**Background**
Older people who live alone can fall and be unable to reach a phone. A sensor fixed in the flat already reports the fall. Our research group needs a small mobile tablet robot that then drives to the person and opens a video call. We will build it for our own experiments in furnished flats.

**Goals**
- Drive indoors at 0.4 m/s or more, and cross door sills of 12 mm.
- Show the caller to someone on the floor or in a chair: screen centre always 250 to 450 mm high, aimed under power from 10° down to 40° up. The tilt drive must deliver 1 N m.
- Keep the screen where it is when power is lost.
- Run for 2 hours on a charge.
- Notice contact across the front at under 10 N, and stop before a stair edge in either direction.
- Offer one stop control that cuts all motion, also if its wire breaks, but leaves the call running.

**Constraints**
- At most 400 mm across and 550 mm high in any screen position; at most 7 kg, so that one person can lift it with two hands.
- Someone getting up may lean on the screen: 100 N down on its upper edge must break nothing.
- Carries our tablet (240 × 174 × 9 mm, 12 mm thick along its upper back, 0.57 kg, 5 V 2 A) and our USB depth camera (180 × 25 × 35 mm, 0.2 kg, two M3 holes 16 mm apart in its foot). The camera must look where the screen faces.
- Uses our docking station: 24 V, 3 A through two contacts under the robot's front, and an infrared beacon.
- Dry rooms, with carpet, dust and hair.
- 20 robots a year. This is a middle-priced research machine: cost matters, but less than dependable behaviour.
- The maker is a small prototype workshop. It can pay for tooling on small pieces only, and one technician assembles and services each robot with hand tools.

---

**What a fall asks of a small robot**

Three loads size the robot. The first is its weight, 6 kg or 59 N. The second is a person leaning on the screen with 100 N. The third is a 12 mm sill. The lean is the hardest: with the screen tilted fully down, its upper edge lies up to 121 mm ahead of the tilt axis, so the joint sees 100 N × 0.121 m = 12.1 N m. That is over ten times what the drive has to deliver.

**A round base that turns instead of the screen**

Two driven wheels, 258 mm apart, stand on the middle line of a body 354 mm across. The robot turns on the spot within its own outline, so the screen needs no pan joint. A lifting mast is the other option I weigh. A fixed neck with its tilt axis 334.5 mm high keeps the screen centre between 308 and 407 mm, so a mast would add a drive and gain nothing.

The neck rises at the rear and leans forward. The screen then hangs over the middle of the base, and a hand pushing down on it stays between the front and rear casters. The stop button sits on the neck's shoulder, turned up by 50°. The line of a palm's push meets the floor between the casters too, so it does not tip the robot.

**Keeping the tyres on the floor**

Two casters and two rigid wheels would rock, and a wheel could lose its grip. Each wheel therefore hangs on a sprung arm with 25 mm of drop. The spring pulls 31 N at 38 mm above the pivot, and the axle is 79 mm behind it: 31 × 38 / 79 = 15 N at each tyre. A switch reports a dropped wheel.

Sloped runners beside the casters lift the base onto a sill and leave the small wheels only 6 mm to climb. The bottom cover is 16 mm above the floor.

**Wheel drive**

A 72 mm wheel needs 106 rpm for 0.4 m/s. A 12 V brushed motor of 9500 rpm through three 4:1 spur stages (64:1) gives about 130 rpm under load, or 0.49 m/s. At 75 % efficiency the motor's 0.0063 N m becomes 0.3 N m, or 8 N at each tyre. Carpet at 5 % rolling resistance takes 3 N in all. Two stages would leave about a quarter of that thrust, too little for sills.

If both tyres carry weight and lean together, each takes 79 N. The outer axle bearing then sees 79 × 37.5 / 22 = 135 N. A lean at the screen's corner, 120 mm off the middle, puts up to 126 N on one tyre and 215 N on that bearing; a 6 × 13 × 5 mm ball bearing has a static rating of about 440 N. The gear case is also the swing arm, which saves a bracket.

**A head that gives way before it breaks**

The head weighs about 1.2 kg with its centre some 80 mm ahead of the axis: 0.94 N m at most. A torsion spring carries part of that, and I estimate that 0.33 N m remains at worst. A disc spring presses two greased friction faces with 150 N: 2 × 150 N × 0.11 × 12 mm = 0.4 N m, which should hold the head without power.

A servo directly on the axis, 26 mm deep, would not fit the 20 mm between the neck's metal uprights, which the head's leads need anyway. It sits in the head instead, and pushes through a link from a 10 mm crank to a fixed pin at 13 mm. Delivering 1 N m on top of that friction asks 1.4 / (1.3 × 0.93) = 1.16 N m of a servo that stalls at 2.5.

With a rigid link, the lean would put over 7 N m on that servo. A dry clutch between horn and crank slips at an estimated 1.8 N m, and a gauge accepts 1.5 to 2.1. The head then moves on to its stops: two 6 mm steel sleeves in curved slots, 13 mm from the axis. They share 12.1 / 0.013 = 931 N, or 39 MPa in each 2 mm stainless bracket, and twice that if one meets first.

**Metal for the lean, nylon for the shape**

A tall shell that carried the head would need thick walls. Instead, two 3 mm aluminium blades form a spine on a 3 mm aluminium plate, which stands on four posts of the chassis. The lean bends the blades with about 44 MPa and the plate with about 80 MPa (15.3 N m over 197 mm³ at the rear post holes). The spine is an arc, so the ring and the neck swing on over it in one piece each. A straight spine from the same foot to the hinge would run through the neck's front wall.

**Twenty a year**

Injection moulds for shells this large cannot pay at 20 a year. Chassis, shells, wheel housings and gear cases are sintered in PA12, with bearing and pin seats reamed afterwards. Large pieces are built on edge, and hollow ones need an open side to let the powder out. The screws that hold skirt and ring bear on metal sleeves, so that nylon does not creep under them.

Plate, blades, cradle and brackets are cut by laser, then bent or drilled. Shafts, bushes and gear blanks are turned, and the teeth are hobbed. Only the small tyre gets a mould. Motors, servo, switches, bearings, computer, converters and battery are bought.

**Touch, stairs and stopping**

The front bumper slides 6 mm and presses two sprung levers, with 2.2 N at each. Each lever holds a switch closed and lets go of it early in the stroke, so a broken wire reads as a bump. Six sensors look down at the front, sides and rear. The stop button's closed contact holds on the supply of wheels and servo only.

**Power and leads**

A 14.4 V, 4.5 Ah NiMH pack holds 65 Wh. It lies low between the motors and comes out downward. The base board behind it carries the charger, motor bridges and sensor inputs. The computer and the two converters sit on the plate under a deck held by magnets.

Camera, tablet and servo leads climb between the blades, pass the hinge hub and leave through a 25 mm wide window in the neck. They are held only at the plate and in the head, where a hand reaches. The charging lead hangs in a loop below the tablet.

**Building and servicing it**

Wheel modules are built on the bench and screwed in from below with three screws each. The chassis is wired while open, then closed, and the bumper slides on. Plate and spine follow, then ring with skirt, neck, hinge, cradle with tablet, clutch and link, tilt housing, and last battery, bottom cover and deck. The battery needs six screws undone. Four screws under the deck release the whole upper body. Hand tools do for the screws, but bearings, wheels, pins and clinch nuts need a hand-worked bench press; whether the technician has one must be asked.

**Check against the brief**

- Width: met, 354 mm. Height: met, about 492 mm at the worst tilt.
- Mass: met by estimate, 6 kg; to be weighed. Two handle openings, 35 mm high, serve for lifting.
- Speed: to be tested. The drive reaches 0.49 m/s by calculation, but the stair sensors set a lower limit.
- Sill of 12 mm: the underside clears it, apart from the runners, which ride up on it; climbing is to be tested.
- Screen height and tilt: met, 308 to 407 mm, and 15° down to 45° up.
- Tilt drive of 1 N m: met by calculation. Even a clutch at 1.5 N m passes 1.8 N m to the joint, which leaves 1.4 N m after its friction.
- Holding without power: to be tested; the margin is only 0.07 N m.
- 100 N on the screen: spine and plate hold a central push by calculation, with 44 and 80 MPa against a yield of about 190 MPa; a push near a corner, and the stops, brackets, cradle, tablet, clips and camera foot, are to be tested.
- Two hours: met by calculation with a new pack; to be tested. Tablet, computer, camera, lights and controller are rated at 10 + 5 + 2.3 + 4.2 + 1 = 22.5 W, or 25 W through converters of an estimated 90 %. A 3 Ah pack of 43 Wh would last only 43 / 25 = 1.7 h, before driving. Cells of the same size with 4.5 Ah hold 65 Wh. Two hours take 50 Wh of it and leave 15 Wh, or 7.5 W, for driving; carpet takes 3 N × 0.49 m/s = 1.5 W at the tyres. A pack aged to 80 % holds 52 Wh, which leaves next to nothing for driving, so it must be replaced before that.
- Contact under 10 N: about 5 N head-on by calculation; friction, and contact at the bumper's ends, are to be tested.
- Stairs ahead: missed at full speed. The front sensors look 37 mm ahead of the trailing caster. Stopping from 0.49 m/s in that distance needs 3.2 m/s², about all that the tyres can grip. A lower limit must be found by test. The front sensors must move forward into the bumper, so that this limit stays at 0.4 m/s or more; how far has to be worked out.
- Stairs behind: to be tested. With sensors at the front and sides alone, the robot could reverse only over floor just crossed. The rear pair looks 20 mm beyond the trailing caster. Stopping from 0.2 m/s in that distance needs 0.2² / (2 × 0.02) = 1 m/s², a third of what the tyres can grip, so the controller must reverse no faster until a test allows more. Right after a forward run the rear caster's wheel still lies level with these sensors, but then the robot backs over floor just crossed.
- Stop control and docking: provided in the circuit; to be tested.
- Tablet and camera: met; both tilt together.
- Cost: not costed; made pieces, bought parts and assembly have to be priced before release.

There are three more weak spots, and all of them stay open. The bumper senses but hardly cushions: it absorbs about 0.03 J of the 0.7 J at full speed, so the controller must slow the robot near people, to 0.1 m/s: 6 × 0.1² / 2 = 0.03 J, about what the bumper absorbs. After the clutch slips, the servo no longer knows the head's angle until it has swept against both stops. The computer, which steers the servo, must notice the slip by the tablet's accelerometer and start that sweep, which is still to be proved. Dust is kept out of the gears only by grease, a closed case and shielded bearings. Nothing keeps hair off the wheel axles and caster pins; guards, or a way to clean them, must be worked out.

The model that follows doesn't have the front sensors in the bumper yet. That holds up its release.

design.py (build123d, millimetres) builds the pieces and their assembly, and ends with product, the parts list, where each made piece names the folder of its shop programs. Its other words: bodies: what moves as one, the first standing still; joins: how the copies of a body hold; joints: a tree, each at 0 in the pose drawn; after: joints that move first; holds_by: the pair that keeps a setting, or hand, or load; stops: copies that meet at the end of a range; loops: pins that close a linkage; couples: gears, screws, belts and cables; followers: pushed along until they touch; rolls: how it runs on the floor; springs: their two ends; cables: drawn only; order: each copy with the way it comes from, and how far; show: about six seconds of the product at work; along: threaded on before the wire is fixed; yearly: how many are made in a year; spec: the ratings, loads, sizes and flows of such a product; turn: leaves its place by turning; drives: what moves each axis. Part 1 of 5:

FILE: design.py
"""A mobile emergency assistant. It faces -y; its left side is +x; the origin lies on the floor between the wheels."""

import math
from bisect import bisect
from functools import cache
from itertools import accumulate

from build123d import *


UP = (Align.CENTER, Align.CENTER, Align.MIN)
DOWN = (Align.CENTER, Align.CENTER, Align.MAX)
SIDES = (1, -1)  # left, right
WALL = 2.5  # sintered shells
M3_CLEAR, M4_CLEAR, LEAD_IN = 3.4, 4.5, 0.3
M3_WIDE = 4  # for screws far apart in sintered pieces
M3_SLEEVE, M4_SLEEVE, SLEEVE_PLAY = (6, 3.2), (8, 4.3), 0.6  # outside and bore of the metal sleeves that take a screw's preload through a sintered wall
M3_WASHER, M4_WASHER = (9, 3.2, 0.8), (12, 4.3, 1)  # ISO 7093
M3_INSERT, M4_INSERT = (5, 6), (6, 8)  # their holes, across and long; each is wider than the bore of the sleeve that stands on it
PLASTIC_PRESS, RUNNING_PLAY = 0.05, 0.1  # a reamed hole against its pin: pressed in plastic, running

# ---- Skirt and ring
BODY_R = 177
SKIRT_Z, BAND_Z, CREASE_Z = 23, 85, 93  # lower edge, underside of the front band, seam to the ring
SKIRT_WALL = 3
SKIRT_FRONT_Y, SKIRT_CORNER_Z, SKIRT_CORNER_Y = -12, 76, -42  # the opening for the bumper
FLANGE_R = 102  # opening under the deck
NOSE_PLAN = [(0, 142), (15, 141)]  # bearing from the front, radius of the band
NOTCH_W, NOTCH_Y = 48, -135
# bearing from the front; radius outside at the foot, outside at the top, inside at the top, inside at the foot; height; crown of the outer wall
RING_ROWS = [
    (30, 140, 139, 116, 115, 94.5, 0),
    (35, 140, 138, 116, 115, 97, 0),
    (41, 140, 136, 117, 115, 105, 0),
    (46, 140.5, 135, 118, 115, 114, 0),
    (52, 142, 135, 120, 115, 125, 0),
    (58, 144.5, 137, 122, 115, 134, 0),
    (65, 150, 141, 125, 115, 141, 0),
    (78, 165, 149, 131, 116, 151, 0.5),
    (85, 173, 153, 133, 117, 155, 1),
    (95, BODY_R, 156, 135, 118, 159, 1.5),
    (115, BODY_R, 160, 139, 120, 162, 2.5),
    (135, BODY_R, 166, 145, 124, 164, 3),
    (160, BODY_R, 170, 149, 126, 167, 2),
    (180, BODY_R, 170, 149, 126, 168, 2),
]
RING_STEP, RING_EDGE = 5, 3
RING_WALL, RING_ROOM_FROM = 3, 60  # hollow from this bearing on
# handle opening, from its front tip to its rear tip: bearing at the inner wall, bearing at the outer wall, height
SILL = [(57, 58, 104), (60, 61, 102.5), (66, 66, 102), (80, 80, 102), (95, 94, 102), (110, 106, 102), (124, 117, 102), (136, 126, 104.5), (145, 132, 110), (152, 137.5, 118), (155, 140, 127)]
ROOF = [SILL[0], (60, 61, 110), (64, 64, 117), (70, 70, 125), (78, 78, 131), (88, 88, 135), (102, 101, 136.5), (118, 114, 137), (134, 127, 137.5), (145, 134, 136.5), (152, 138, 133), SILL[-1]]
HANDLE_BEARING, HANDLE_SPAN = 103, (70, 185)  # the opening's middle, and how far it is cut along that bearing
PANEL_T, PANEL_PLAY, PANEL_TOP = 1.8, 0.15, 126
PANEL_LAND = 1  # its back meets the ring's inner wall at a slant, and is chamfered to a land so wide
PANEL_FEET = [(132, 68), (127, 100), (167, 100), (131, 122), (168, 112)]  # radius, bearing
RING_SCREWS = [(131, 44), (133, 54), (152, 161)]  # radius, bearing

# ---- Deck
DECK_TOP, DECK_DOME_R, DECK_DOME_Y, DECK_PLAY, DECK_EDGE = 104, 1100, -10, 0.8, 1.8
TONGUE_W, TONGUE_Y = 54, -134
DECK_MAGNETS, MAGNET_SIZE = [(108, 34), (110, 115)], (4, 2)  # radius, bearing; about 3 N a pair
MAGNET_SEAT = MAGNET_SIZE[0] + 0.3  # with room for glue
DECK_POST_X, DECK_POSTS_Y, DECK_POST_D, DECK_RIB_Z = 35, (-80, -18, 28), 7, 95  # they lead a leaning hand past the computer into the plate
GRIP_BEARING, GRIP_W, GRIP_R = 48, 22, 97  # finger notch of the deck, behind the foot of the left rail
GRIP_WELL_R, GRIP_WELL_Z = (87, 115), 80  # the well under it

# ---- Neck: height, half width, y of the front, of the widest line and of the back, fullness of the front
NECK_ROWS = [
    (90, 46, 110, 148, 164, 2),
    (130, 44, 108, 151, 166, 2),
    (165, 42, 106, 153, 166, 2),
    (195, 40, 103, 145, 159, 2),
    (222, 37, 96, 135, 149, 2),
    (245, 33, 85, 125, 140, 2.1),
    (277, 26, 71, 111, 126, 2.6),
    (303, 21, 58, 94, 110, 3.6),
    (320, 18.5, 51, 79, 95, 4),
    (335, 17, 48, 68, 83, 4),
]
NECK_BACK_FULLNESS = 3.5
BLEND_R, BLEND_Z = (16, 4), (92, 164)  # the cove between neck and ring, at its foot and under the rim
SEAM = [(117, 200), (128, 193), (141, 184), (170, 181)]  # y, z of the cross seam behind its level front
SEAM_GAP, SPIGOT_TOP, SPIGOT_PLAY = 0.4, 210, 0.3
NECK_ROOM_TOP = 306
NECK_SCREW_X, NECK_SCREW_Z = 23, 196  # in the back
PLUG_WAY, PLUG_WAY_L = (18, 17), 40  # a straight way for a USB plug past the hub: wide, and ahead of the spine's middle
WINDOW_W, WINDOW_ARC, KNUCKLE_WALL = 25, (140, 232), 3  # the leads' window in the knuckle: its two round lips, in degrees from the back over the top
STOP_BUTTON_AT, STOP_BUTTON_SLOPE = (-21, 154, 235), 50  # on the neck's right shoulder, and turned up so that a palm strikes it from above
POD_D, POD_L = 26, 34  # its seat
MUSHROOM_D, MUSHROOM_Z, BUTTON_TRAVEL, BUTTON_D, BUTTON_KEY, BUTTON_DEEP = 30, (9, 20.5), 4, 16, (1.7, 9.8), 19.5  # 16 mm keyed panel hole

# ---- Tilt hinge; the head's own y points back from the screen, and its z up along it
TILT_Y, TILT_Z, TILT = 64, 334.5, 15
TILT_RANGE = (-30, 30)  # 45 up to 15 down
BARREL_R, BARREL_HALF, BARREL_EDGE, KNUCKLE_HALF, CHEEK_X = 22, 32.5, 10, 15.5, 16.1
SCREEN_Y = -102
TABLET_W, TABLET_H, TABLET_T, FOLD_T, FOLD_H, FOLD_R, TABLET_TAPER = 240, 174, 9, 12, 61, 4, 8
TABLET_KEYS = [(71, 10), (48, 24)]  # height and length of the keys in the left end of the fold
DISPLAY_W, DISPLAY_H, DISPLAY_T = 203, 127, 1
CAMERA_L, CAMERA_H, CAMERA_D, CAMERA_Y, CAMERA_Z = 180, 25, 35, -96, 112.5
CAMERA_FACE, CAMERA_FACE_T = 81, 2  # length of each of its two raised faces
CAMERA_STEM = [(26, 14), (22, 10)]  # wide and deep, at the foot and under the bar
CAMERA_FOOT_W, CAMERA_FOOT_T, CAMERA_FOOT_Z = 30, 6, (66, 86)
CAMERA_WINDOWS, CAMERA_WINDOW = (-34.5, 34.5), (46, 20)  # their middles; length and height
CAMERA_LENSES = [(-28, 17), (22.5, 13), (46.5, 13)]  # x, diameter: projector, colour camera, infrared camera
CAMERA_MIC_X, CAMERA_LAMP_X = 74, 55

# ---- Bumper
BUMPER_Z, BUMPER_END_Y = 18, -20
BUMPER_WALL, BUMPER_TRAVEL, BUMPER_SWING, BUMPER_FLOAT = 3, 6, 1.5, 0.8  # it floats on two pegs; a hit from one side swings it about the other peg
BUMPER_SIDE = [(BODY_R, BUMPER_Z), (175.5, 44), (171.5, 69)]  # radius, height
BUMPER_TOP = [(161, 79), (148, 82), (132, 84)]
BUMPER_CUT = [(-58, BUMPER_Z), (BUMPER_END_Y, 44)]  # y, z of the slanted lower corner
NOSE_Y, NOSE_D, NOSE_Z, NOSE_STEM, NOSE_COLLAR_D = -153, 20, 83, 10, 26
NOSE_CLIPS = [(-12, y) for y in (-112, -40, 36)]  # its lead lies on top of the chassis cover
NOSE_MARK_BEARING, NOSE_MARK_Z, NOSE_MARK = 3, 23.5, 8  # the small square outline low on the front
TONGUE_X, TONGUE_SIZE, TONGUE_Z, TONGUE_END_Y, TONGUE_PLAY = 84, (8, 6), 38.5, -118, 2  # they carry the bumper, and are free sideways
STRIP_R, STRIP_Z, STRIP_END_Y = (164, 176.5), (16.5, 18.5), -62  # it clears a sill of 15 by 1.2 once the bumper has settled
STRIP_RAMP = (2.5, 0.8)  # its front edge
STRIP_WEB = (60, 40, 7)  # carries each peg: wide, deep, and its corner's radius about the peg
STRIP_SCREWS = [(171, 8), (171, 32), (171, 62)]  # radius, bearing
PEG_AT, PEG_D = (71, -133), 5.6
BUFFER_X, BUFFER_Y, BUFFER_Z = (66, 76), -147, (22, 34)  # pads of the chassis that take a collision
FIN_X, FIN_Y, FIN_Z, FIN_T = 154, (-38, -28), 52, 4  # fins at the bumper's ends, which keep it level
SIDE_BUFFER_X, SIDE_BUFFER_H = 163, 11  # pads round the fins' slots, which end the swing
LEVER_PIVOT, LEVER_POST_D, LEVER_T, LEVER_W, LEVER_REST = (35, -114), 6, 7, 6, 0.35  # with the bumper off, it moves on so far to a stop
BUMPER_SPRING_X, BUMPER_SPRING_L, BUMPER_SPRING_D, BUMPER_SPRING_WIRE = 72, 22, 7, 0.6
BUMPER_SPRING_FREE, BUMPER_SPRING_COILS = 30, 12  # 2.2 N at each tongue
# each lever holds its switch pressed, and lets go of it after 1.6 of the 6 mm; a broken wire reads as a bump
BUMPER_SWITCH_X, BUMPER_SWITCH_PRESS = 55, 9  # degrees of the switch's lever

# ---- Chassis: only its wall shows, at the ends of the bumper
CHASSIS_R, CHASSIS_Y, CHASSIS_WALL = 164, 4, 4
FLOOR_Z, FLOOR_TOP, SPLIT_Z, COVER_Z = 19, 22, 44, 66
COVER_TOP, COVER_SEAT = COVER_Z + CHASSIS_WALL, COVER_Z + 3
SLIDE_PLAY = 0.3  # between sintered pieces, a side
PILOT, SMALL_PILOT, BOSS_D = 2.3, 1.7, 7.5  # for thread-forming screws of 2.9 and 2.2
COVER_SCREWS = [(108, -103), (118, 85)]
PLATE_POSTS = [(54, -22), (68, 96)]  # all four are reached under the deck, and the whole upper body lifts off
BATTERY_SIZE, BATTERY_Y, BATTERY_PAD_T = (48, 138, 45), -25, 3  # twelve sub-C cells; the pad is squeezed by a third
BATTERY_PLUG, BATTERY_PLUG_AT = (8, 14, 10), (55, 10)  # on the pack's left side: y from its middle, z from its underside
BATTERY_POCKET_Y = (2, 38)  # beside the plug, for the loop of lead that lets the pack out of its well
FENCE_X, FENCE_Y = 34, (-84, -14)  # with the battery well it makes a channel that keeps the leads off the motor
BOTTOM_R, BOTTOM_FRONT_Y, BOTTOM_T = 158, -101, 3  # bottom cover
TYRE_ROOM = 1.5  # each wheel's window reaches so far ahead of the inside of its fender, for the dropped tyre
BOTTOM_SCREWS, SUNK_HEAD_D = [(31, -88), (20, 50), (95, 85)], 5.5  # countersunk, so that a sill of 15 passes
CLIFF_SIZE = (20, 10, 10)
CLIFF_AT = [(46.5, -151.5, 17), (135, -59, 90), (42, 150, 0)]  # x, y, turn; the front pair looks down 37 ahead of the trailing caster, and the rear pair 20 beyond it in reverse
CLIFF_CLIPS = [(149, y) for y in (-28, 0, 28)]  # each side sensor's lead lies on the floor, outside the fender
CONTACT_AT, CONTACT_SIZE, CONTACT_T, CONTACT_TAG = (47, -110), (22, 14), 0.8, (5, 11)
CONTACT_TAG_X = 20
BOARD_SIZE, BOARD_AT, BOARD_HOLES, BOARD_T = (120, 70), (0, 83, 36), (110, 60), 1.6
BOARD_SOCKETS = {"battery": (9.5, -27), "main": (-4.5, -27), "stop": (-17, 4), "servo": (-40, 21), "left motor": (37, -27), "right motor": (-31, -27), "payload": (34, 0),
                 "left sensors": (53, -8), "right sensors": (-53, -8), "nose": (-53, 12), "dock": (53, 12), "serial": (-38, 29),
                 "left rear sensor": (22, 29), "right rear sensor": (-22, 29)}
ROCKER_X, ROCKER_Y, ROCKER_Z = 24, 166, 56  # the main switch, in the back of the chassis
ROCKER_PANEL, ROCKER_PANEL_T, ROCKER_WINDOW = (30, 25), 1.8, (28, 21)  # its panel, and the skirt's window
FLOOR_LIGHT_Z, FLOOR_LIGHT_ARC, FLOOR_LIGHT_HOLE_X = 25, 36, 57
LED_W, LED_T, LED_L, LED_AT = 10, 2, 125, (143, 106)  # strips under the light panels: radius, bearing
LED_HOLE = (113, 104)

# ---- Two like swivel casters
ROLLER_D, ROLLER_W, ROLLER_EDGE, ROLLER_PIN, FORK_HALF = 30, 12, 2.5, 3, 10
ROLLER_BORE = ROLLER_PIN + RUNNING_PLAY
CASTERS_Y, CASTER_TRAIL = (-124, 140), 10
FORK_TOP, FORK_BOSS, STEM_D, STEM_Z = 38, (8, 1), 6, (30, 60)  # the boss bears on the inner ring of the lower bearing
STEM_FLANGE, STEM_BOSS_D, STEM_BOSS_TOP = (15, 1.1), 20, 55  # flange of an F686 bearing
WELL_R, WELL_TOP = (27, 14), FORK_TOP + FORK_BOSS[1] + STEM_FLANGE[1]  # at the floor and at the roof
STEM_EDGE, STEM_GROOVE, STEM_GROOVE_Z = 0.4, (5, 0.75), STEM_BOSS_TOP + STEM_FLANGE[1] + 0.2  # diameter and width for a DIN 6799 clip
RUNNER_X, RUNNER_L, RUNNER_SOLE, RUNNER_Z = (29, 33), 48, 8, 6  # sloped runners beside each caster lift it onto a sill, and leave it 6 to climb
RUNNER_NOSE = 30  # the front pair's slope runs on up to the floor, so far ahead of the stem

# ---- Wheel modules; their places are y, z from the axle
WHEEL_D, WHEEL_W, TRACK, RIM_D, TREADS = 72, 18, 258, 60, 20
AXLE_Z = WHEEL_D / 2
MODULE, PINION_TEETH, WHEEL_TEETH, SHIFT, BACKLASH, GEAR_W = 0.7, 12, 48, 0.3, 0.06, 6
STAGE = WHEEL_TEETH / PINION_TEETH
CENTRES = MODULE * (PINION_TEETH + WHEEL_TEETH) / 2
IDLERS = [(-2 * CENTRES, 0), (-CENTRES, 0)]
MOTOR_SLANT = 145  # from the first idler to the motor
MOTOR_AT = (IDLERS[0][0] + CENTRES * math.cos(math.radians(MOTOR_SLANT)), CENTRES * math.sin(math.radians(MOTOR_SLANT)))
MOTOR_D, MOTOR_L, MOTOR_BOSS, MOTOR_SHAFT, MOTOR_SCREW_R, ENCODER_L = 27.7, 37.8, 10, 2.3, 8, 9  # 385 can
CASE_X, CASE_FLOOR_X, LID_X, LID_TOP_X, CASE_R = 86, 89.5, 110.5, 113.5, 20.5
GEAR_X = [90.5, 97, 103.5]  # inner faces of the three gear wheels
PINION_W, GEAR_SEAT, IDLER_PIN, IDLER_PIN_L = 6.7, 6.5, 3, 26
GEAR_BORE, IDLER_BORE, PINION_BORE = GEAR_SEAT - PLASTIC_PRESS, IDLER_PIN + RUNNING_PLAY / 2, MOTOR_SHAFT - PLASTIC_PRESS / 2  # wheel and motor pinion are pressed on a knurl
IDLER_PIN_X, IDLER_PIN_PLAY = 87.6, 0.6  # each pin is shut in between the floors of its two holes
AXLE_D, AXLE_X, AXLE_COLLAR = 6, (89, 134), (7.2, 2)
WHEEL_SEAT, WHEEL_SEAT_X, HUB_PROUD = 5.5, (TRACK - WHEEL_W) / 2, 0.2  # the wheel is pressed on a knurl up to a shoulder, and so has no backlash
WHEEL_BORE = WHEEL_SEAT - PLASTIC_PRESS
BEARING_D, BEARING_W, BEARING_X = 13, 5, (89, 111)  # 686
BEARING_WAY = 10  # through case and lid: the press's anvil and sleeve reach the inner rings and the axle, and the bearings' shields shut it
BEARING_SEAT, MOTOR_SEAT = BEARING_D - PLASTIC_PRESS, MOTOR_BOSS + RUNNING_PLAY
LID_SCREWS = [(-10.5, 17.7), (-10.5, -17.7), (-68, -5)]
PIVOT, PIVOT_D, PIVOT_X, DROP = (-79, -7), 4, (80.5, 120.5), 18
HORN, HORN_R, HORN_END_X, DROP_PEG, DROP_PEG_D = (-77, 31), 4, 105.8, (-43, 22), 7
SPRING_X, SPRING_ANCHOR_Y, SPRING_D, SPRING_WIRE, HOOK_PIN_D, HOOK_GROOVE_D = 110.5, -2, 8, 1.1, 5.5, 4
SPRING_Y = (HORN[0] - HOOK_GROOVE_D / 2, SPRING_ANCHOR_Y + HOOK_GROOVE_D / 2)  # its hooks bear on the far sides of the two grooves
SPRING_L, SPRING_FREE, SPRING_COILS = SPRING_Y[1] - SPRING_Y[0], 54, 37  # both lengths inside the hooks; 31 N, which is 15 N at each tyre, and 8 N when it has dropped
ANCHOR_RIB_Y, ANCHOR_RIB_T = (-38, 32), 5
HOUSING_X, HOUSING_INSIDE_X, FENDER_X, HOUSING_FRONT, FENDER_R = (82, 119.5), (85.5, 116.5), 140, -90, 40
FENDER_WALL_X = FENDER_X + WALL  # its outer wall shuts the wheel in
MODULE_EARS = [((76, -26), (1, 0)), ((126.5, -80), (-1, 0)), ((129, 47), (0, -1))]  # x, y of the screw, and the way from it to the housing
MODULE_SCREWS, EAR_W, EAR_L, MODULE_PLAY = [at for at, _ in MODULE_EARS], 11, 8, 0.5
MOTOR_WAY = (37, (-75, -39))  # x and y of the opening in the floor that passes the motor
DROP_SWITCH_AT = (95.7, -52.9, 34.9)  # x, y, z of its upper face
DROP_LEAD_HOLE = (-24, 26)
SWITCH_SIZE, SWITCH_HOLES, SWITCH_HINGE = (19.8, 10.2, 6.4), 9.5, (-8.6, 7.6)  # subminiature microswitch
SWITCH_LEVER, SWITCH_LIFT, SWITCH_STROKE = (16, 0.3), 12.5, 10.5  # its lever: long and thick; degrees when free, and to its stop
SWITCH_SET, SWITCH_SEAT_T, NUT_BAR = 1, 5.1, (15, 5, 2)  # it slides so far each way, and is set to be pressed 0.4 past its click and 0.4 short of its stop
BUMPER_SWITCH_AT = (BUMPER_SWITCH_X, LEVER_PIVOT[1] - LEVER_W / 2 - SWITCH_HINGE[1] - SWITCH_LEVER[0] * math.sin(math.radians(SWITCH_LIFT - BUMPER_SWITCH_PRESS)) - SWITCH_LEVER[1] / 2)

# ---- Adapter plate and what it carries
SPACER_L, PLATE_T, POST_D = 8, 3, 12  # each spacer stands on its post's insert, inside a collar of the cover on which the plate lies
PLATE_Z = COVER_Z + SPACER_L
PLATE_TOP = PLATE_Z + PLATE_T
PLATE_OUTLINE = [(60, -106), (79, -84), (79, 118), (38, 168)]
GROMMET_AT, GROMMET_HOLE = (18, 66), 20
PLATE_TIE_Y, PLATE_TIE_W = 94, 7  # a tongue takes the cable tie round the head's two leads
SKIRT_SCREWS, SKIRT_SLEEVE_L = [(50, -97), (72, 79)], 5
COUPLINGS_X, COUPLING_Y, COUPLING_SIZE = (12, -15), 95, (8, 22, 6)  # in-line plugs: the servo's on the left, the stop button's on the right
CLINCH_HOLE = {3: 4.2, 4: 5.4}  # for self-clinching nuts of M3 and M4
STANDOFF_L = 5
COMPUTER_AT, COMPUTER_SIZE, COMPUTER_HOLES = (0, -38), (56, 85), [(x, y) for x in (-24.5, 24.5) for y in (-39, 19)]
USB_Z = 6
HEADER_Y, HEADER_Z, HEADER_PLUG = -10, 5.8, (16, 44, 6)  # the computer's pin header lies on its side, so that its plug stays under the deck
CONVERTER_AT, CONVERTER_SIZE, CONVERTER_HOLES = (55, 16), (26, 52), [(-9.5, -22), (9.5, 22)]
LIGHT_BOARD_AT, LIGHT_BOARD_SIZE, LIGHT_BOARD_HOLES = (-32, 65), (52, 36), (45, 29)
LIGHT_SOCKETS = {"supply": (-10, -13), "signal": (7, -13), "right": (-11, 12), "floor": (0, 12), "left": (11, 12)}

# ---- Spine, hinge and cradle; the spine is an arc, so that the shells swing on over it
SPINE_CENTRE, SPINE_W, BLADE_T, BLADE_GAP, BLADE_BEND_R = (-190, 128), 23, 3, 20, 4
SPINE_R = math.dist(SPINE_CENTRE, (TILT_Y, TILT_Z))
SPINE_END = math.degrees(math.atan2(TILT_Z - SPINE_CENTRE[1], TILT_Y - SPINE_CENTRE[0]))
BLADE_X = BLADE_GAP / 2 + BLADE_T
FOOT_Y, FOOT_END_X, FOOT_HOLE_X, FOOT_HOLES_Y = (115, 167), 35, 28, (121, 161)
SPINE_TIES = [(SPINE_CENTRE[0] + (SPINE_R + 5) * math.cos(math.radians(a)), SPINE_CENTRE[1] + (SPINE_R + 5) * math.sin(math.radians(a))) for a in (5, 22)]
CAMERA_LEAD_D, TABLET_LEAD_D, SERVO_LEAD_D = 3.5, 3, 2.5
HEAD_TIE_Y, HEAD_TIE_STRIP, HEAD_TIE_SLOT = -44, 7, (6, 2.5)  # a tie goes round the strip under this slot in each bracket
HUB_HALF, TAP_DEPTH = BLADE_X - 0.1, 7
HUB_PLAY, SHAFT_EDGE = 0.04, 0.8
HUB_D, HUB_SPIGOT, BUSH_D, BUSH_L, SHAFT_D = 16, 13, 10, 8, 8
STOP_R, STOP_ANGLE, STOP_D, STOP_L = 13, -45, 6, 10  # a sleeve on the right blade gives both stops; its twin screw on the left keys the anchor plate
STOP_AT = (TILT_Y + STOP_R * math.cos(math.radians(STOP_ANGLE)), TILT_Z + STOP_R * math.sin(math.radians(STOP_ANGLE)))
FRICTION_D, FRICTION_T = 33, 3
BRACKET_T, BRACKET_R, BRACKET_BEND_R, BRACKET_END_X = 2, 18.5, 2, 29
BRACKET_X = BLADE_X + FRICTION_T
HEAD_X, KEY_END_X = BRACKET_X + BRACKET_T, BRACKET_X + 0.2  # of the shaft: under its head, and where its key ends
SHAFT_HALF, SHAFT_KEY, SHAFT_HEAD_D, SHAFT_THREAD_L = 29.5, (10, 8.2), 14, 11.5  # the key's diameter, and its size across flats
HINGE_DISC, DISC_FITTED = (16, 8.2, 0.4, 0.9), 0.55  # DIN 2093 C 16: outside, bore, thick, high when free; its 150 N on two greased faces give 0.4 N m, which steadies the head
# the counter spring carries 0.27 to 0.7 N m of the head's 0.48 to 0.93; the friction holds the rest, 0.33 at most, when the servo is off
COUNTER_WIRE, COUNTER_R, COUNTER_TURNS, COUNTER_PITCH, COUNTER_BEND_R, COUNTER_PRELOAD = 1.9, 8.8, 5, 1.95, 3, 66  # mean radius; whole turns; degrees as drawn
COUNTER_LEG_R, COUNTER_HOOK, HOOK_SLOT = 17, (-36, 7), (10, 4)  # its short leg bears on the stop sleeve, and its long one hooks into a slot of the bracket
COUNTER_X = -HEAD_X - COUNTER_WIRE / 2 - 0.1  # its first coil
COUNTER_POCKET_R, COUNTER_POCKET_DEEP = (6.5, 11), 1  # in the right half of the tilt housing, for its last coil and its long leg
# the servo rides on the left bracket, and its crank pushes against a pin that stands fast on the spine: 41 degrees of the crank tilt the head by 30
SERVO_Y, SERVO_SIZE, SERVO_UP, SERVO_AXIS = -62, (40.4, 20, 26), 10, 10.1  # its top above the ears' underside; its axis from the case's end
SERVO_EARS, SERVO_HOLES, SERVO_HOLE_D = (54.5, 2.5), (49.5, 10), 4.4  # ears of a standard servo
SERVO_COLLAR, SPLINE_D, SPLINE_TEETH, SPLINE_TOP, SERVO_LEAD_Z = (13, 1.6), 5.9, 25, 15.4, -12  # 25-tooth servo spline
SERVO_SPACER_L, SERVO_SWING = 9, 180
SERVO_X = BRACKET_X - SERVO_SPACER_L - SERVO_EARS[1]
SERVO_SCREWS = [(SERVO_Y - SERVO_AXIS + (SERVO_SIZE[0] + s * SERVO_HOLES[0]) / 2, t * SERVO_HOLES[1] / 2) for s in SIDES for t in SIDES]
DISC_HORN_D, DISC_HORN_T, DISC_HORN_TOP, DISC_HORN_HOLES_R = 25, 2.5, 16.5, 10  # its face above the ears' underside
# slip clutch, dry: disc springs press the crank onto a lining on the horn. It slips at 1.8 N m, under the servo's stall, and a hand then pushes the head on to its stops
LINING_T, LINING_PLAY, CRANK_T, CRANK_BORE = 0.5, 0.3, 2.5, 6
CRANK_RELIEF, CRANK_RECESS = (20, 0.2), (13, 1.2)  # across and deep: below, so that only its rim bears; above, for the springs
CLUTCH_DISC, CLUTCH_DISCS, CLUTCH_PRESS = (12.5, 6.2, 0.35, 0.8), 3, 0.3  # DIN 2093 C 12.5, nested; pressed by so much, they give 440 N
CLUTCH_PLAY, CLUTCH_FLANGE = 0.05, (8, 1)  # of the bush that carries the crank and holds the springs down
DISC_HORN_X = SERVO_X + DISC_HORN_TOP
LINK_X = DISC_HORN_X + LINING_T + CRANK_T  # the face of the crank and of the pin's sleeve
CLUTCH_DISCS_X = [LINK_X - CRANK_RECESS[1] + k * CLUTCH_DISC[2] for k in range(CLUTCH_DISCS)]
CLUTCH_BUSH_L = CLUTCH_DISCS_X[-1] + CLUTCH_DISC[3] - CLUTCH_PRESS - DISC_HORN_X  # under its flange
CRANK_R, ANCHOR_R, ANCHOR_SLEEVE_L = 10, 13, LINK_X - BRACKET_X  # as drawn, both pins stand straight up in the head
CRANK_WASHER = (7, 3.2, 0.5)  # ISO 7089 M3; it keeps the tip of the crank's screw off the lining
LINK_PINS = [(SERVO_Y, CRANK_R), (0, ANCHOR_R)]
LINK_L, LINK_W, LINK_T, LINK_EYE_D, LINK_PLAY = math.dist(*LINK_PINS), 5, 2, 9, 0.04
LINK_BUSH, LINK_FLANGE, LINK_BUSH_BORE = (4.5, 2.4), (7, 0.8), 3.1  # across and long
CRADLE_T, CRADLE_Y = 2, -85  # its back
CRADLE_OUTLINE = [(22, -82), (22, -58), (64, -54), (64, -30), (36, -24), (36, 26), (64, 32), (64, 62), (17, 66), (17, 86)]
BRACKET_SCREWS, CAMERA_SCREWS, CLIP_SCREWS_Z = [(25, 13.5), (25, -13.5)], [(8, 76)], (-66, -76)
PAD_L, PAD_W, PAD_Z = 120, 20, (47, -42)
ARM_END_HALF, CABLE_HOLE_Y, SHELL_GAP = 27, -68, 0.2
HOUSING_SCREW, HOUSING_BOSS_D, HOUSING_SEAT_X = (-42, -1), 10.5, HEAD_X + 4  # each half of the tilt housing is screwed to its bracket here
CLIP_X, CLIP_T, CLIP_LIP, CLIP_TOP = 15.5, 5, (3, 5), -61  # lip: thick, high
CLIP_EYE, CLIP_EYE_D = (-96, -91.5), 3.5
TOP_CLIP_W, TOP_CLIP_T, TOP_CLIP_LIP = 24, 2, 2  # it keeps the tablet down in its two clips
CAMERA_FOOT_Y = CRADLE_Y + TOP_CLIP_T
PLUG_SIZE = (24, 7, 10)


# ======================================================================== helpers
def polar(radius, bearing):
    """A point in plan; the bearing runs from the front toward the left."""
    return radius * math.sin(math.radians(bearing)), -radius * math.cos(math.radians(bearing))


def both(points):
    """Each point of the left side, and its twin on the right."""
    return [(s * p[0], *p[1:]) for p in points for s in SIDES]


def between(rows, at):
    """The row at a value of the first column, on curves through the rows that never overshoot them."""
    rates = [[(v - u) / (b[0] - a[0]) for u, v in zip(a, b)] for a, b in zip(rows, rows[1:])]
    slopes = [rates[0], *([2 * p * q / (p + q) if p * q > 0 else 0 for p, q in zip(a, b)] for a, b in zip(rates, rates[1:])), rates[-1]]
    k = min(max(bisect([r[0] for r in rows], at) - 1, 0), len(rows) - 2)
    h = rows[k + 1][0] - rows[k][0]
    t = (at - rows[k][0]) / h
    return [(1 + 2 * t) * (1 - t) ** 2 * a + t * (1 - t) ** 2 * h * p + t * t * (3 - 2 * t) * b + t * t * (t - 1) * h * q for a, b, p, q in zip(rows[k], rows[k + 1], slopes[k], slopes[k + 1])]


def slab(x, y, z):
    """A box between two values on each axis."""
    return Solid.make_box(abs(x[1] - x[0]), abs(y[1] - y[0]), abs(z[1] - z[0]), Plane((min(x), min(y), min(z))))


def posts(points, d, z0, z1):
    """Upright cylinders at points in plan."""
    return [Solid.make_cylinder(d / 2, abs(z1 - z0), Plane((x, y, min(z0, z1)))) for x, y in points]


def rods(points, d, x0, x1):
    """Cylinders along x at points y, z."""
    return [Solid.make_cylinder(d / 2, abs(x1 - x0), Plane((min(x0, x1), y, z), z_dir=(1, 0, 0))) for y, z in points]


def bars(points, d, y0, y1):
    """Cylinders along y at points x, z."""
    return [Solid.make_cylinder(d / 2, abs(y1 - y0), Plane((x, min(y0, y1), z), z_dir=(0, 1, 0))) for x, z in points]


def about(middle, size):
    """The two ends of a size about its middle."""
    return middle - size / 2, middle + size / 2


def corners(size, at=(0, 0)):
    """The four corners of a hole pattern."""
    return [(x, y) for x in about(at[0], size[0]) for y in about(at[1], size[1])]


def turned(point, centre, angle):
    """A point in a plane, turned about a centre."""
    c, s, u, v = math.cos(math.radians(angle)), math.sin(math.radians(angle)), point[0] - centre[0], point[1] - centre[1]
    return centre[0] + u * c - v * s, centre[1] + u * s + v * c


def belt(a, ra, b, rb):
    """A flat shape: two circles and their common tangents."""
    lean = math.degrees(math.acos((ra - rb) / math.dist(a, b)))
    way = math.degrees(math.atan2(b[1] - a[1], b[0] - a[0]))
    on = lambda p, r, angle: turned((p[0] + r, p[1]), p, way + angle)
    with BuildSketch() as shape:
        with BuildLine():
            ThreePointArc(on(a, ra, lean), on(a, ra, 180), on(a, ra, -lean))
            Line(on(a, ra, -lean), on(b, rb, -lean))
            ThreePointArc(on(b, rb, -lean), on(b, rb, 0), on(b, rb, lean))
            Line(on(b, rb, lean), on(a, ra, lean))
        make_face()
    return shape.sketch


def mouths(part, d):
    """The round edges of a bore."""
    return part.edges().filter_by(GeomType.CIRCLE).filter_by(lambda edge: abs(edge.radius - d / 2) < 0.001)


def twin(shape):
    """A shape of the left side, and its mirror image."""
    return [shape, shape.mirror(Plane.YZ)]


def on_bearing(bearing):
    """A plane on the floor whose x points outward along a bearing."""
    return Plane((0, 0, 0), x_dir=(*polar(1, bearing), 0))


def sunk_holes(points, z):
    """Holes with their countersinks for 2.9 screws that go in upward at a height."""
    rim, bore = SUNK_HEAD_D / 2 + 0.1, M3_CLEAR / 2
    return [Pos(*at, z) * lathe_part([(0, 0), (rim, 0), (bore, rim - bore), (bore, 3), (0, 3)]) for at in points]


# ======================================================================== outer bodies
def ring_row(bearing):
    return between(RING_ROWS, min(bearing, 360 - bearing))[1:]


def ring_section(bearing, inset):
    """The ring's outline in an upright plane through the middle, less a wall."""
    foot_out, top_out, top_in, foot_in, top, crown = ring_row(bearing)
    low, top = CREASE_Z - 0.5, top - inset
    at = lambda r, z: Vector(*polar(r, bearing), z)
    a, b, c, d = at(foot_out - inset, low), at(top_out - inset, top), at(top_in + inset, top), at(foot_in + inset, low)
    belly = at((foot_out + top_out) / 2 - inset + 2 * crown, (low + top) / 2)
    edge = min(RING_EDGE, 0.25 * (top - low))
    toward = lambda p, q: p + (q - p).normalized() * edge
    curves = [(a, belly, toward(b, belly)), (toward(b, belly), b, toward(b, c)), (toward(b, c), toward(c, b)), (toward(c, b), c, toward(c, d)), (toward(c, d), d), (d, a)]
    return Wire([Edge.make_bezier(*points) for points in curves])


@cache
def ring_body(inset=0):
    """The ring, or with an inset the room inside it."""
    start = RING_ROOM_FROM if inset else RING_ROWS[0][0]
    return Solid.make_loft([ring_section(b, inset) for b in range(start, 361 - start, RING_STEP)])


@cache
def handle_opening(grow=0):
    """What is cut through the left side of the ring, larger by a lining if grown."""
    way = Vector(*polar(1, HANDLE_BEARING))

    def point(row, far, lift, run):
        inner, outer, z = row
        rise = lambda b: (z - CREASE_Z) / (ring_row(b)[4] - CREASE_Z)
        p = Vector(*polar(ring_row(inner)[3] + (ring_row(inner)[2] - ring_row(inner)[3]) * rise(inner), inner + run), z + lift)
        q = Vector(*polar(ring_row(outer)[0] + (ring_row(outer)[1] - ring_row(outer)[0]) * rise(outer), outer + run), z + lift)
        return p + (q - p) * ((far - p.dot(way)) / (q - p).dot(way))

    def curve(rows, far, sign):
        last, turn = len(rows) - 1, grow * 0.45  # degrees that make a lining's thickness
        shifts = [(0, -3 * turn), *[(sign * grow, 0)] * (last - 3), (sign * grow * 0.9, turn * 0.5), (sign * grow * 0.6, turn * 0.9), (0, turn * 1.2)]
        steps = [0, *accumulate(math.hypot(b[0] - a[0], (b[2] - a[2]) / 2.5) for a, b in zip(rows, rows[1:]))]
        return Edge.make_spline([point(row, far, *shift) for row, shift in zip(rows, shifts)], parameters=steps)

    return Solid.make_loft([Wire([curve(SILL, far, -1), curve(ROOF, far, 1)]) for far in HANDLE_SPAN], ruled=True)


def panel_zone(play=0):
    """Where the lining of the left opening is the light panel: its sill and its rear end."""
    with BuildPart() as zone:
        with BuildSketch(Plane.YZ):
            front, step = -BODY_R, 30
            Polygon((front, CREASE_Z - 5), (BODY_R, CREASE_Z - 5), (BODY_R, PANEL_TOP - play), (step + play, PANEL_TOP - play), (step + play, SILL[0][2] + 1 - play), (front, SILL[0][2] + 1 - play), align=None)
        extrude(amount=2 * BODY_R)
    return zone.part


def neck_section(z, inset):
    """The neck's level outline, less a wall: a bulging front and a flat back."""
    _, half, front, mid, back, full = between(NECK_ROWS, z)
    above = between(NECK_ROWS, z + 1)
    half, front, back = half - inset, front + inset * math.hypot(1, above[2] - front), back - inset * math.hypot(1, above[4] - back)
    edges = []
    for deep, power in ((front - mid, full), (back - mid, NECK_BACK_FULLNESS)):
        turns = [k * math.pi / 200 for k in range(201)]
        fine = [Vector(half * math.copysign(abs(math.cos(t)) ** (2 / power), math.cos(t)), mid + deep * (math.sin(t) ** (2 / power) if 0 < k < 200 else 0), z) for k, t in enumerate(turns)]
        run = [0, *accumulate((b - a).length for a, b in zip(fine, fine[1:]))]
        spots = [(bisect(run, s := run[-1] * k / 12) - 1, s) for k in range(1, 12)]
        points = [fine[0], *(fine[i] + (fine[i + 1] - fine[i]) * ((s - run[i]) / (run[i + 1] - run[i])) for i, s in spots), fine[-1]]
        ways = [Vector(0, math.copysign(run[-1] / 12, way * deep), 0) for way in (1, -1)]
        edges.append(Edge.make_spline(points, ways, parameters=list(range(13)), scale=False))
    return Wire(edges)


@cache
def neck_body(z0, z1, inset=0, inset_at_top=None):
    """The neck between two heights, or with an inset the room inside it."""
    count = max(round((z1 - z0) / 9), 5)
    grown = 0 if inset_at_top is None else inset_at_top - inset
    return Solid.make_loft([neck_section(z0 + (z1 - z0) * k / count, inset + grown * min(1.4 * k / count, 1)) for k in range(count + 1)])


def neck_blend():
    """The cove between the neck's left side and the ring's inner wall: a ball rolls along both."""
    _, _, top_in, foot_in, top, _ = ring_row(165)
    sections = []
    for rise in (k / 12 for k in range(13)):
        z, radius = BLEND_Z[0] + (BLEND_Z[1] - BLEND_Z[0]) * rise, BLEND_R[0] + (BLEND_R[1] - BLEND_R[0]) * rise**3
        _, half, front, mid, _, _ = between(NECK_ROWS, z)
        wall = foot_in + (top_in - foot_in) * (z - CREASE_Z) / (top - CREASE_Z)
        normal = lambda t: Vector((mid - front) * math.sin(t), -half * math.cos(t)).normalized()
        ball = lambda t: Vector(half * math.sin(t), mid - (mid - front) * math.cos(t)) + normal(t) * radius
        t = min((k / 1000 for k in range(1600)), key=lambda t: abs(ball(t).length + radius - wall))
        centre, outward = ball(t) + Vector(0, 0, z), ball(t).normalized()
        inward = (outward - normal(t)).normalized()
        a, middle, b = (centre + way * (radius + 0.25) for way in (-normal(t), inward, outward))
        corner = centre + inward * (radius / inward.dot(outward) + 2)
        sections.append(Wire([Edge.make_three_point_arc(a, middle, b), Edge.make_line(b, corner), Edge.make_line(corner, a)]))
    return Solid.make_loft(sections)


def above_seam(lift=0):
    """All that lies above the neck's cross seam."""
    with BuildPart() as zone:
        with BuildSketch(Plane.YZ):
            with BuildLine():
                seam = Spline(*[(y, z + lift) for y, z in SEAM], tangents=((1, 0), (1, 0)))
                Polyline(seam @ 1, (SEAM[-1][0], 400), (0, 400), (0, SEAM[0][1] + lift), seam @ 0)
            make_face()
        extrude(amount=60, both=True)
    return zone.part


def skirt_outline(inset=0):
    """The skirt in plan: round behind, drawn in over the bumper."""
    rows, side = NOSE_PLAN + [r[:2] for r in RING_ROWS], 95
    half = [polar(between(rows, b)[1] - inset, b) for b in range(RING_STEP, side + 1, RING_STEP)]
    with BuildSketch() as plan:
        with BuildLine():
            Spline(*[(-x, y) for x, y in reversed(half)], (0, inset - rows[0][1]), *half)
            ThreePointArc(half[-1], (0, BODY_R - inset), (-half[-1][0], half[-1][1]))
        make_face()
    return plan.sketch


def bumper_body(wall):
    """The bumper's shell all round; with a wall of None, all that it encloses."""
    with BuildPart() as body:
        with BuildSketch(Plane.XZ):
            with BuildLine():
                for inset in (0, wall) if wall else (0,):
                    side = [(r - inset, z - inset * k / 8) for k, (r, z) in enumerate(BUMPER_SIDE)]
                    top = [(r - inset * (2 - k) / 6, z - inset) for k, (r, z) in enumerate(BUMPER_TOP)]
                    skin, lid = ThreePointArc(*side), ThreePointArc(*top)
                    Spline(side[-1], top[0], tangents=(skin % 1, lid % 0))
                if wall:
                    Line(side[0], BUMPER_SIDE[0])
                    Line(top[-1], BUMPER_TOP[-1])
                else:
                    Polyline(top[-1], (0, top[-1][1]), (0, BUMPER_Z), side[0])
            make_face()
        revolve(axis=Axis.Z)
    return body.part


def arm_outline(grow=0):
    """The tilt housing from the side: round about the hinge, and widening toward the cradle."""
    with BuildSketch() as side:
        add(belt((0, 0), BARREL_R + grow, (CRADLE_Y, 0), ARM_END_HALF + grow))
        with Locations((CRADLE_Y, 0)):
            Rectangle(100, 100, align=(Align.MAX, Align.CENTER), mode=Mode.SUBTRACT)
    return side.sketch


def neck_screw_planes():
    """On the skin of the neck's back, looking out of it."""
    _, half, _, mid, back, _ = between(NECK_ROWS, NECK_SCREW_Z)
    y = mid + (back - mid) * (1 - (NECK_SCREW_X / half) ** NECK_BACK_FULLNESS) ** (1 / NECK_BACK_FULLNESS)
    return [Plane((s * NECK_SCREW_X, y, NECK_SCREW_Z), z_dir=(s * 0.1, 1, 0.33)) for s in SIDES]


def stop_button_plane():
    """On the face of the stop button's seat, looking out of it."""
    return Plane(STOP_BUTTON_AT, x_dir=(1, 0, 0), z_dir=(0, *turned((1, 0), (0, 0), STOP_BUTTON_SLOPE)))

# ======================================================================== shells
def make_skirt():
    with BuildPart() as skirt:
        with BuildSketch(Plane.XY.offset(SKIRT_Z)):
            add(skirt_outline())
        extrude(amount=CREASE_Z - SKIRT_Z)
        with BuildSketch(Plane.XY.offset(SKIRT_Z)):
            add(skirt_outline(SKIRT_WALL))
            with Locations((0, NOTCH_Y + SKIRT_WALL)):
                RectangleRounded(NOTCH_W + 2 * SKIRT_WALL, 40, 10, align=(Align.CENTER, Align.MAX), mode=Mode.SUBTRACT)
        extrude(amount=CREASE_Z - SKIRT_WALL - SKIRT_Z, mode=Mode.SUBTRACT)
        with BuildSketch(Plane.YZ):  # opening for the bumper
            with BuildLine():
                Polyline((SKIRT_CORNER_Y, BAND_Z), (-BODY_R, BAND_Z), (-BODY_R, 0), (SKIRT_FRONT_Y, 0), (SKIRT_FRONT_Y, SKIRT_CORNER_Z))
                TangentArc((SKIRT_CORNER_Y, BAND_Z), (SKIRT_FRONT_Y, SKIRT_CORNER_Z), tangent=(1, 0))
            make_face()
        extrude(amount=BODY_R + 5, both=True, mode=Mode.SUBTRACT)
        with BuildSketch(Plane.XY.offset(BAND_Z)):
            with Locations((0, NOTCH_Y)):  # notch behind the nose receiver
                RectangleRounded(NOTCH_W, 40, 7, align=(Align.CENTER, Align.MAX))
            Circle(FLANGE_R)
            with Locations((0, FOOT_Y[1] + 2)):  # way for the spine
                RectangleRounded(2 * FOOT_END_X + 2, 90, 5, align=(Align.CENTER, Align.MAX))
        extrude(amount=CREASE_Z - BAND_Z, mode=Mode.SUBTRACT)
        magnets = both([polar(*m) for m in DECK_MAGNETS])
        add(posts(both(SKIRT_SCREWS), M4_WASHER[0] + 2 * WALL, PLATE_TOP, CREASE_Z - 1) + posts(magnets, 8, CREASE_Z - 4, CREASE_Z - 1))
        add(posts(both(SKIRT_SCREWS), M4_WASHER[0] + SLEEVE_PLAY, PLATE_TOP + SKIRT_SLEEVE_L, CREASE_Z) + posts(both(SKIRT_SCREWS), M4_SLEEVE[0] + SLEEVE_PLAY, PLATE_TOP, CREASE_Z), mode=Mode.SUBTRACT)
        add(posts(magnets, MAGNET_SEAT, CREASE_Z - MAGNET_SIZE[1], CREASE_Z), mode=Mode.SUBTRACT)
        add(posts(both([polar(*s) for s in RING_SCREWS]), M3_SLEEVE[0] + SLEEVE_PLAY, CREASE_Z - 4, CREASE_Z) + posts(both([LED_HOLE, PLATE_POSTS[1]]), 9, CREASE_Z - 4, CREASE_Z), mode=Mode.SUBTRACT)
        for grow, mode in ((2, Mode.ADD), (0, Mode.SUBTRACT)):  # finger well
            with BuildSketch(on_bearing(GRIP_BEARING).offset(GRIP_WELL_Z - grow)):
                with Locations((sum(GRIP_WELL_R) / 2, 0)):
                    RectangleRounded(GRIP_WELL_R[1] - GRIP_WELL_R[0] + 2 * grow, GRIP_W + 2 * grow, 6 + grow)
            extrude(amount=CREASE_Z - GRIP_WELL_Z + grow, mode=mode)
        with BuildSketch(Plane.XZ.offset(-BODY_R - 1)):  # window of the main switch
            with Locations((ROCKER_X, ROCKER_Z)):
                RectangleRounded(*ROCKER_WINDOW, 4)
        extrude(amount=BODY_R + 1 - ROCKER_Y, mode=Mode.SUBTRACT)
    return skirt.part


def make_ring():
    """Both handles and the foot of the neck."""
    lining = handle_opening(RING_WALL).cut(panel_zone())
    spigot_from = SEAM[-1][1] - 6
    with BuildPart() as ring:
        add(ring_body())
        add(twin(handle_opening()), mode=Mode.SUBTRACT)
        add(neck_body(NECK_ROWS[0][0], SPIGOT_TOP).cut(above_seam()))
        add(twin(neck_blend()))
        add(neck_body(spigot_from, SPIGOT_TOP, WALL + SPIGOT_PLAY))
        add(ring_body(RING_WALL).cut(*twin(lining)), mode=Mode.SUBTRACT)
        add(neck_room(), mode=Mode.SUBTRACT)
        split(bisect_by=Plane.XY.offset(CREASE_Z), keep=Keep.TOP)
        radius, bearing = RING_SCREWS[-1]
        add(posts(both([polar(radius, bearing)]), M3_INSERT[0] + 2 * WALL, CREASE_Z, CREASE_Z + 10))  # rear bosses, each on a rib to the wall
        add([on_bearing(s * bearing) * slab((radius, BODY_R - 1.5), about(0, WALL), (CREASE_Z, CREASE_Z + 10)) for s in SIDES])
        add(posts(both([polar(*s) for s in RING_SCREWS]), M3_INSERT[0], CREASE_Z, CREASE_Z + M3_INSERT[1] + 1.5), mode=Mode.SUBTRACT)  # for M3 inserts
        for place in neck_screw_planes():
            add(Solid.make_cylinder(4.2, 7.5, place.offset(-11)))
            add(Solid.make_cylinder(2, 12, place.offset(-12)), mode=Mode.SUBTRACT)
    return ring.part


def neck_room():
    """The room in the neck's foot, which narrows under the spigot."""
    low, high, count = NECK_ROWS[0][0] + 1, SPIGOT_TOP + 2, 14
    wall = lambda z: between([(low, WALL), (140, WALL), (172, 2 * WALL + SPIGOT_PLAY), (high, 2 * WALL + SPIGOT_PLAY)], z)[1]
    return Solid.make_loft([neck_section(z := low + (high - low) * k / count, wall(z)) for k in range(count + 1)])


def edge_break(first, second, land, count=24):
    """What a chamfer of even width takes off the curved edge between two faces, whose angle changes along it."""
    edge, sections = next(e for e in first.edges() if e in second.edges()), []
    for k in range(-1, count + 2):
        t = min(max(k / count, 0), 1)
        a, b = first.normal_at(edge @ t), second.normal_at(edge @ t)
        outward, deep = (a + b).normalized(), land / 2 * math.tan(math.radians(a.get_angle(b) / 2))
        place = Plane(edge @ t + (edge % t) * (k / count - t) * edge.length, x_dir=outward, z_dir=edge % t)
        sections.append(Wire.make_polygon([place.from_local_coords(point) for point in ((-deep, -2 * land), (2 * land, 0), (-deep, 2 * land))]))
    return Solid.make_loft(sections)


def make_light_panel_left():
    """The opal sill and rear end of a handle opening."""
    with BuildPart() as panel:
        add(handle_opening(PANEL_T))
        add(panel_zone(PANEL_PLAY), mode=Mode.INTERSECT)
        add(handle_opening(), mode=Mode.SUBTRACT)
        add(ring_body(RING_WALL + PANEL_PLAY), mode=Mode.INTERSECT)
        add(on_bearing(RING_ROOM_FROM) * slab((0, BODY_R), (-40, PANEL_PLAY), (CREASE_Z, PANEL_TOP)), mode=Mode.SUBTRACT)
        *_, inner_edge, _, _, back = panel.faces().sort_by(SortBy.AREA)
        add(edge_break(back, inner_edge, PANEL_LAND), mode=Mode.SUBTRACT)
        add(posts([polar(*p) for p in PANEL_FEET], 5, CREASE_Z, SILL[3][2] - 1))  # feet on the skirt
    return panel.part


def make_light_panel_right():
    return mirrored(make_light_panel_left())


def deck_dome(drop=0):
    with BuildPart() as dome:
        with BuildSketch(Plane.XZ.offset(-DECK_DOME_Y)):
            with BuildLine():
                reach = 145
                edge = DECK_TOP - drop - DECK_DOME_R + math.sqrt(DECK_DOME_R**2 - reach**2)
                TangentArc((0, DECK_TOP - drop), (reach, edge), tangent=(1, 0))
                Polyline((reach, edge), (reach, BAND_Z), (0, BAND_Z), (0, DECK_TOP - drop))
            make_face()
        revolve(axis=Axis((0, DECK_DOME_Y, 0), (0, 0, 1)))
    return dome.part


def make_deck():
    start = RING_ROWS[0][0] - 1
    edge = [polar(ring_row(max(b, start + 1))[3] - DECK_PLAY, b) for b in (start, *range(40, 321, 10), 360 - start)]
    _, half, front, mid, _, _ = between(NECK_ROWS, CREASE_Z + 5)
    with BuildPart() as room:  # its hollow underside, less the ribs
        add(deck_dome(WALL) & posts([(0, 0)], 2 * FLANGE_R - 4, BAND_Z + 1, DECK_TOP)[0])
        ribs = twin(slab(about(DECK_POST_X, WALL), (-FLANGE_R, DECK_POSTS_Y[-1]), (DECK_RIB_Z, DECK_TOP)))
        add(ribs + [slab((-FLANGE_R, FLANGE_R), about(y, WALL), (DECK_RIB_Z, DECK_TOP)) for y in DECK_POSTS_Y[1:]], mode=Mode.SUBTRACT)
    with BuildPart() as deck:
        with BuildSketch(Plane.XY.offset(CREASE_Z)) as plan:
            with BuildLine():
                Spline(*edge)
                Polyline(edge[-1], (-TONGUE_W / 2, TONGUE_Y), (TONGUE_W / 2, TONGUE_Y), edge[0])
            make_face()
            with Locations((0, mid)):
                Ellipse(half + DECK_PLAY, mid - front + DECK_PLAY, mode=Mode.SUBTRACT)
            fillet([v for v in plan.vertices() if v.Y > front and abs(v.X) > half / 2], BLEND_R[0])
            fillet(plan.vertices().group_by(Axis.Y)[0], 5)
        extrude(amount=DECK_TOP + 1 - CREASE_Z)
        add(deck_dome(), mode=Mode.INTERSECT)
        fillet(deck.faces().sort_by(SortBy.AREA)[-1].edges(), DECK_EDGE)
        add(room.part, mode=Mode.SUBTRACT)
        add(posts(both([(DECK_POST_X, y) for y in DECK_POSTS_Y]), DECK_POST_D, PLATE_TOP + SLIDE_PLAY, DECK_RIB_Z + 4))
        with BuildSketch(on_bearing(GRIP_BEARING).offset(CREASE_Z)):  # finger notch
            with Locations((GRIP_R, 0)):
                RectangleRounded(2 * GRIP_W, GRIP_W, 6, align=(Align.MIN, Align.CENTER))
        extrude(amount=DECK_TOP - CREASE_Z, mode=Mode.SUBTRACT)
        add(posts(both([polar(*m) for m in DECK_MAGNETS]), MAGNET_SEAT, CREASE_Z, CREASE_Z + MAGNET_SIZE[1]), mode=Mode.SUBTRACT)
    return deck.part


def knuckle_window():
    """From the side, about the hinge: the leads' way through the knuckle's wall, which ends in a round lip above and below."""
    at = lambda radius, angle: turned((radius, 0), (0, 0), angle)
    with BuildSketch() as window:
        Polygon((0, 0), at(2 * BARREL_R, WINDOW_ARC[0]), at(2 * BARREL_R, WINDOW_ARC[1]), align=None)
        with Locations(*[at(BARREL_R - KNUCKLE_WALL / 2, angle) for angle in WINDOW_ARC]):
            Circle(KNUCKLE_WALL / 2 - 0.05, mode=Mode.SUBTRACT)
    return window.sketch


def make_neck():
    axis, low, inside, button = [(TILT_Y, TILT_Z)], SEAM[-1][1] - 6, BLADE_X + SLIDE_PLAY, stop_button_plane()
    with BuildPart() as pod:
        with Locations(button):
            Cylinder(POD_D / 2, POD_L, align=DOWN)
        fillet(pod.faces().sort_by(Axis.Z)[-1].edges(), 1.5)
    with BuildPart() as neck:
        add(neck_body(low, NECK_ROWS[-1][0]))
        add([*rods(axis, 2 * BARREL_R, -KNUCKLE_HALF, KNUCKLE_HALF), pod.part])
        add(above_seam(SEAM_GAP), mode=Mode.INTERSECT)
        with BuildSketch(Plane.YZ.offset(KNUCKLE_HALF), Plane.YZ.offset(-KNUCKLE_HALF - 20)):  # flats for the cheeks of the tilt housing
            with Locations(Location(axis[0], -TILT_RANGE[0] - TILT)):
                add(arm_outline(0.8))
        extrude(amount=20, mode=Mode.SUBTRACT)
        add(neck_body(low - 2, NECK_ROOM_TOP, WALL), mode=Mode.SUBTRACT)
        with BuildSketch(Plane.YZ):  # room for the head of the spine
            add(spine_band(SPINE_W + 1.5, 25))
            with Locations(*axis):
                Circle(BARREL_R - KNUCKLE_WALL)
        extrude(amount=inside, both=True, mode=Mode.SUBTRACT)
        add(rods(axis, FRICTION_D + 2 * SLIDE_PLAY, -20, 20), mode=Mode.SUBTRACT)  # the anchor plate and the friction washer lie in these
        with BuildSketch(Plane.YZ):
            with Locations(*axis):
                add(knuckle_window())
        extrude(amount=WINDOW_W / 2, both=True, mode=Mode.SUBTRACT)
        with BuildSketch(button):
            Circle(BUTTON_D / 2 + 0.1)
            Rectangle(BUTTON_KEY[0] + 0.2, BUTTON_KEY[1] + 0.1, align=(Align.CENTER, Align.MIN))
        extrude(amount=-WALL, mode=Mode.SUBTRACT)
        with BuildSketch(button.offset(-WALL)):  # its ring nut goes on through the neck's open foot
            Circle(POD_D / 2 - WALL)
        extrude(amount=WALL - POD_L, mode=Mode.SUBTRACT)
        add(Pos(0, TILT_Y, TILT_Z) * Rot(SPINE_END, 0, 0) * slab(about(0, PLUG_WAY[0]), (-PLUG_WAY[1], 0), (-PLUG_WAY_L, 0)), mode=Mode.SUBTRACT)
        for place in neck_screw_planes():
            add([Solid.make_cylinder(3.3, 3, place.offset(-0.6)), Solid.make_cylinder(1.7, 4, place.offset(-4))], mode=Mode.SUBTRACT)
    return neck.part


def arm_half(inset):
    """The left half of the tilt housing's skin, or with an inset the room in it."""
    with BuildPart() as half:
        with BuildSketch(Plane.YZ):
            add(arm_outline(-inset))
        extrude(amount=BARREL_HALF - inset)
        fillet([e for e in half.edges().group_by(Axis.X)[-1] if e.center().Y > CRADLE_Y + 1], BARREL_EDGE - inset)
    return half.part


def make_tilt_housing_left():
    """Each half goes on from its side, and is screwed to an end of the shaft and to its bracket."""
    screw, clear = [HOUSING_SCREW], 2 * BARREL_R
    with BuildPart() as housing:
        add(arm_half(0))
        add(arm_half(WALL), mode=Mode.SUBTRACT)
        cuts = [slab((0, CHEEK_X), (-13, clear), (0, clear)), slab((0, CHEEK_X), (-19, clear), (-clear, 0))]  # fork over the neck
        cuts += [slab((0, SHELL_GAP / 2), (CRADLE_Y, 0), (-clear, clear)), slab((0, clear), (CRADLE_Y, CRADLE_Y + SHELL_GAP), (-clear, clear))]
        add(cuts, mode=Mode.SUBTRACT)
        with BuildSketch():  # the leads leave through these
            with Locations((0, CABLE_HOLE_Y)):
                SlotOverall(16, 9)
        extrude(amount=clear, both=True, mode=Mode.SUBTRACT)
        add(rods([(0, 0)], SHAFT_D + 1, SHAFT_HALF, BARREL_HALF - 1))
        with Locations(Plane.YZ.offset(BARREL_HALF)):
            CounterSinkHole(M3_CLEAR / 2, 3.45, BARREL_HALF - SHAFT_HALF, counter_sink_angle=90)
        add(rods(screw, HOUSING_BOSS_D, HEAD_X, BARREL_HALF - 1))
        add(rods(screw, M3_CLEAR, HEAD_X, HOUSING_SEAT_X) + rods(screw, HOUSING_BOSS_D - 4, HOUSING_SEAT_X, BARREL_HALF), mode=Mode.SUBTRACT)
    return housing.part


def make_tilt_housing_right():
    with BuildPart() as housing:
        add(mirrored(make_tilt_housing_left()))
        with BuildSketch(Plane.YZ.offset(WALL - BARREL_HALF)):  # pocket for the counter spring
            add(belt((0, 0), COUNTER_POCKET_R[1], COUNTER_HOOK, COUNTER_BEND_R))
            Circle(COUNTER_POCKET_R[0], mode=Mode.SUBTRACT)
        extrude(amount=-COUNTER_POCKET_DEEP, mode=Mode.SUBTRACT)
    return housing.part
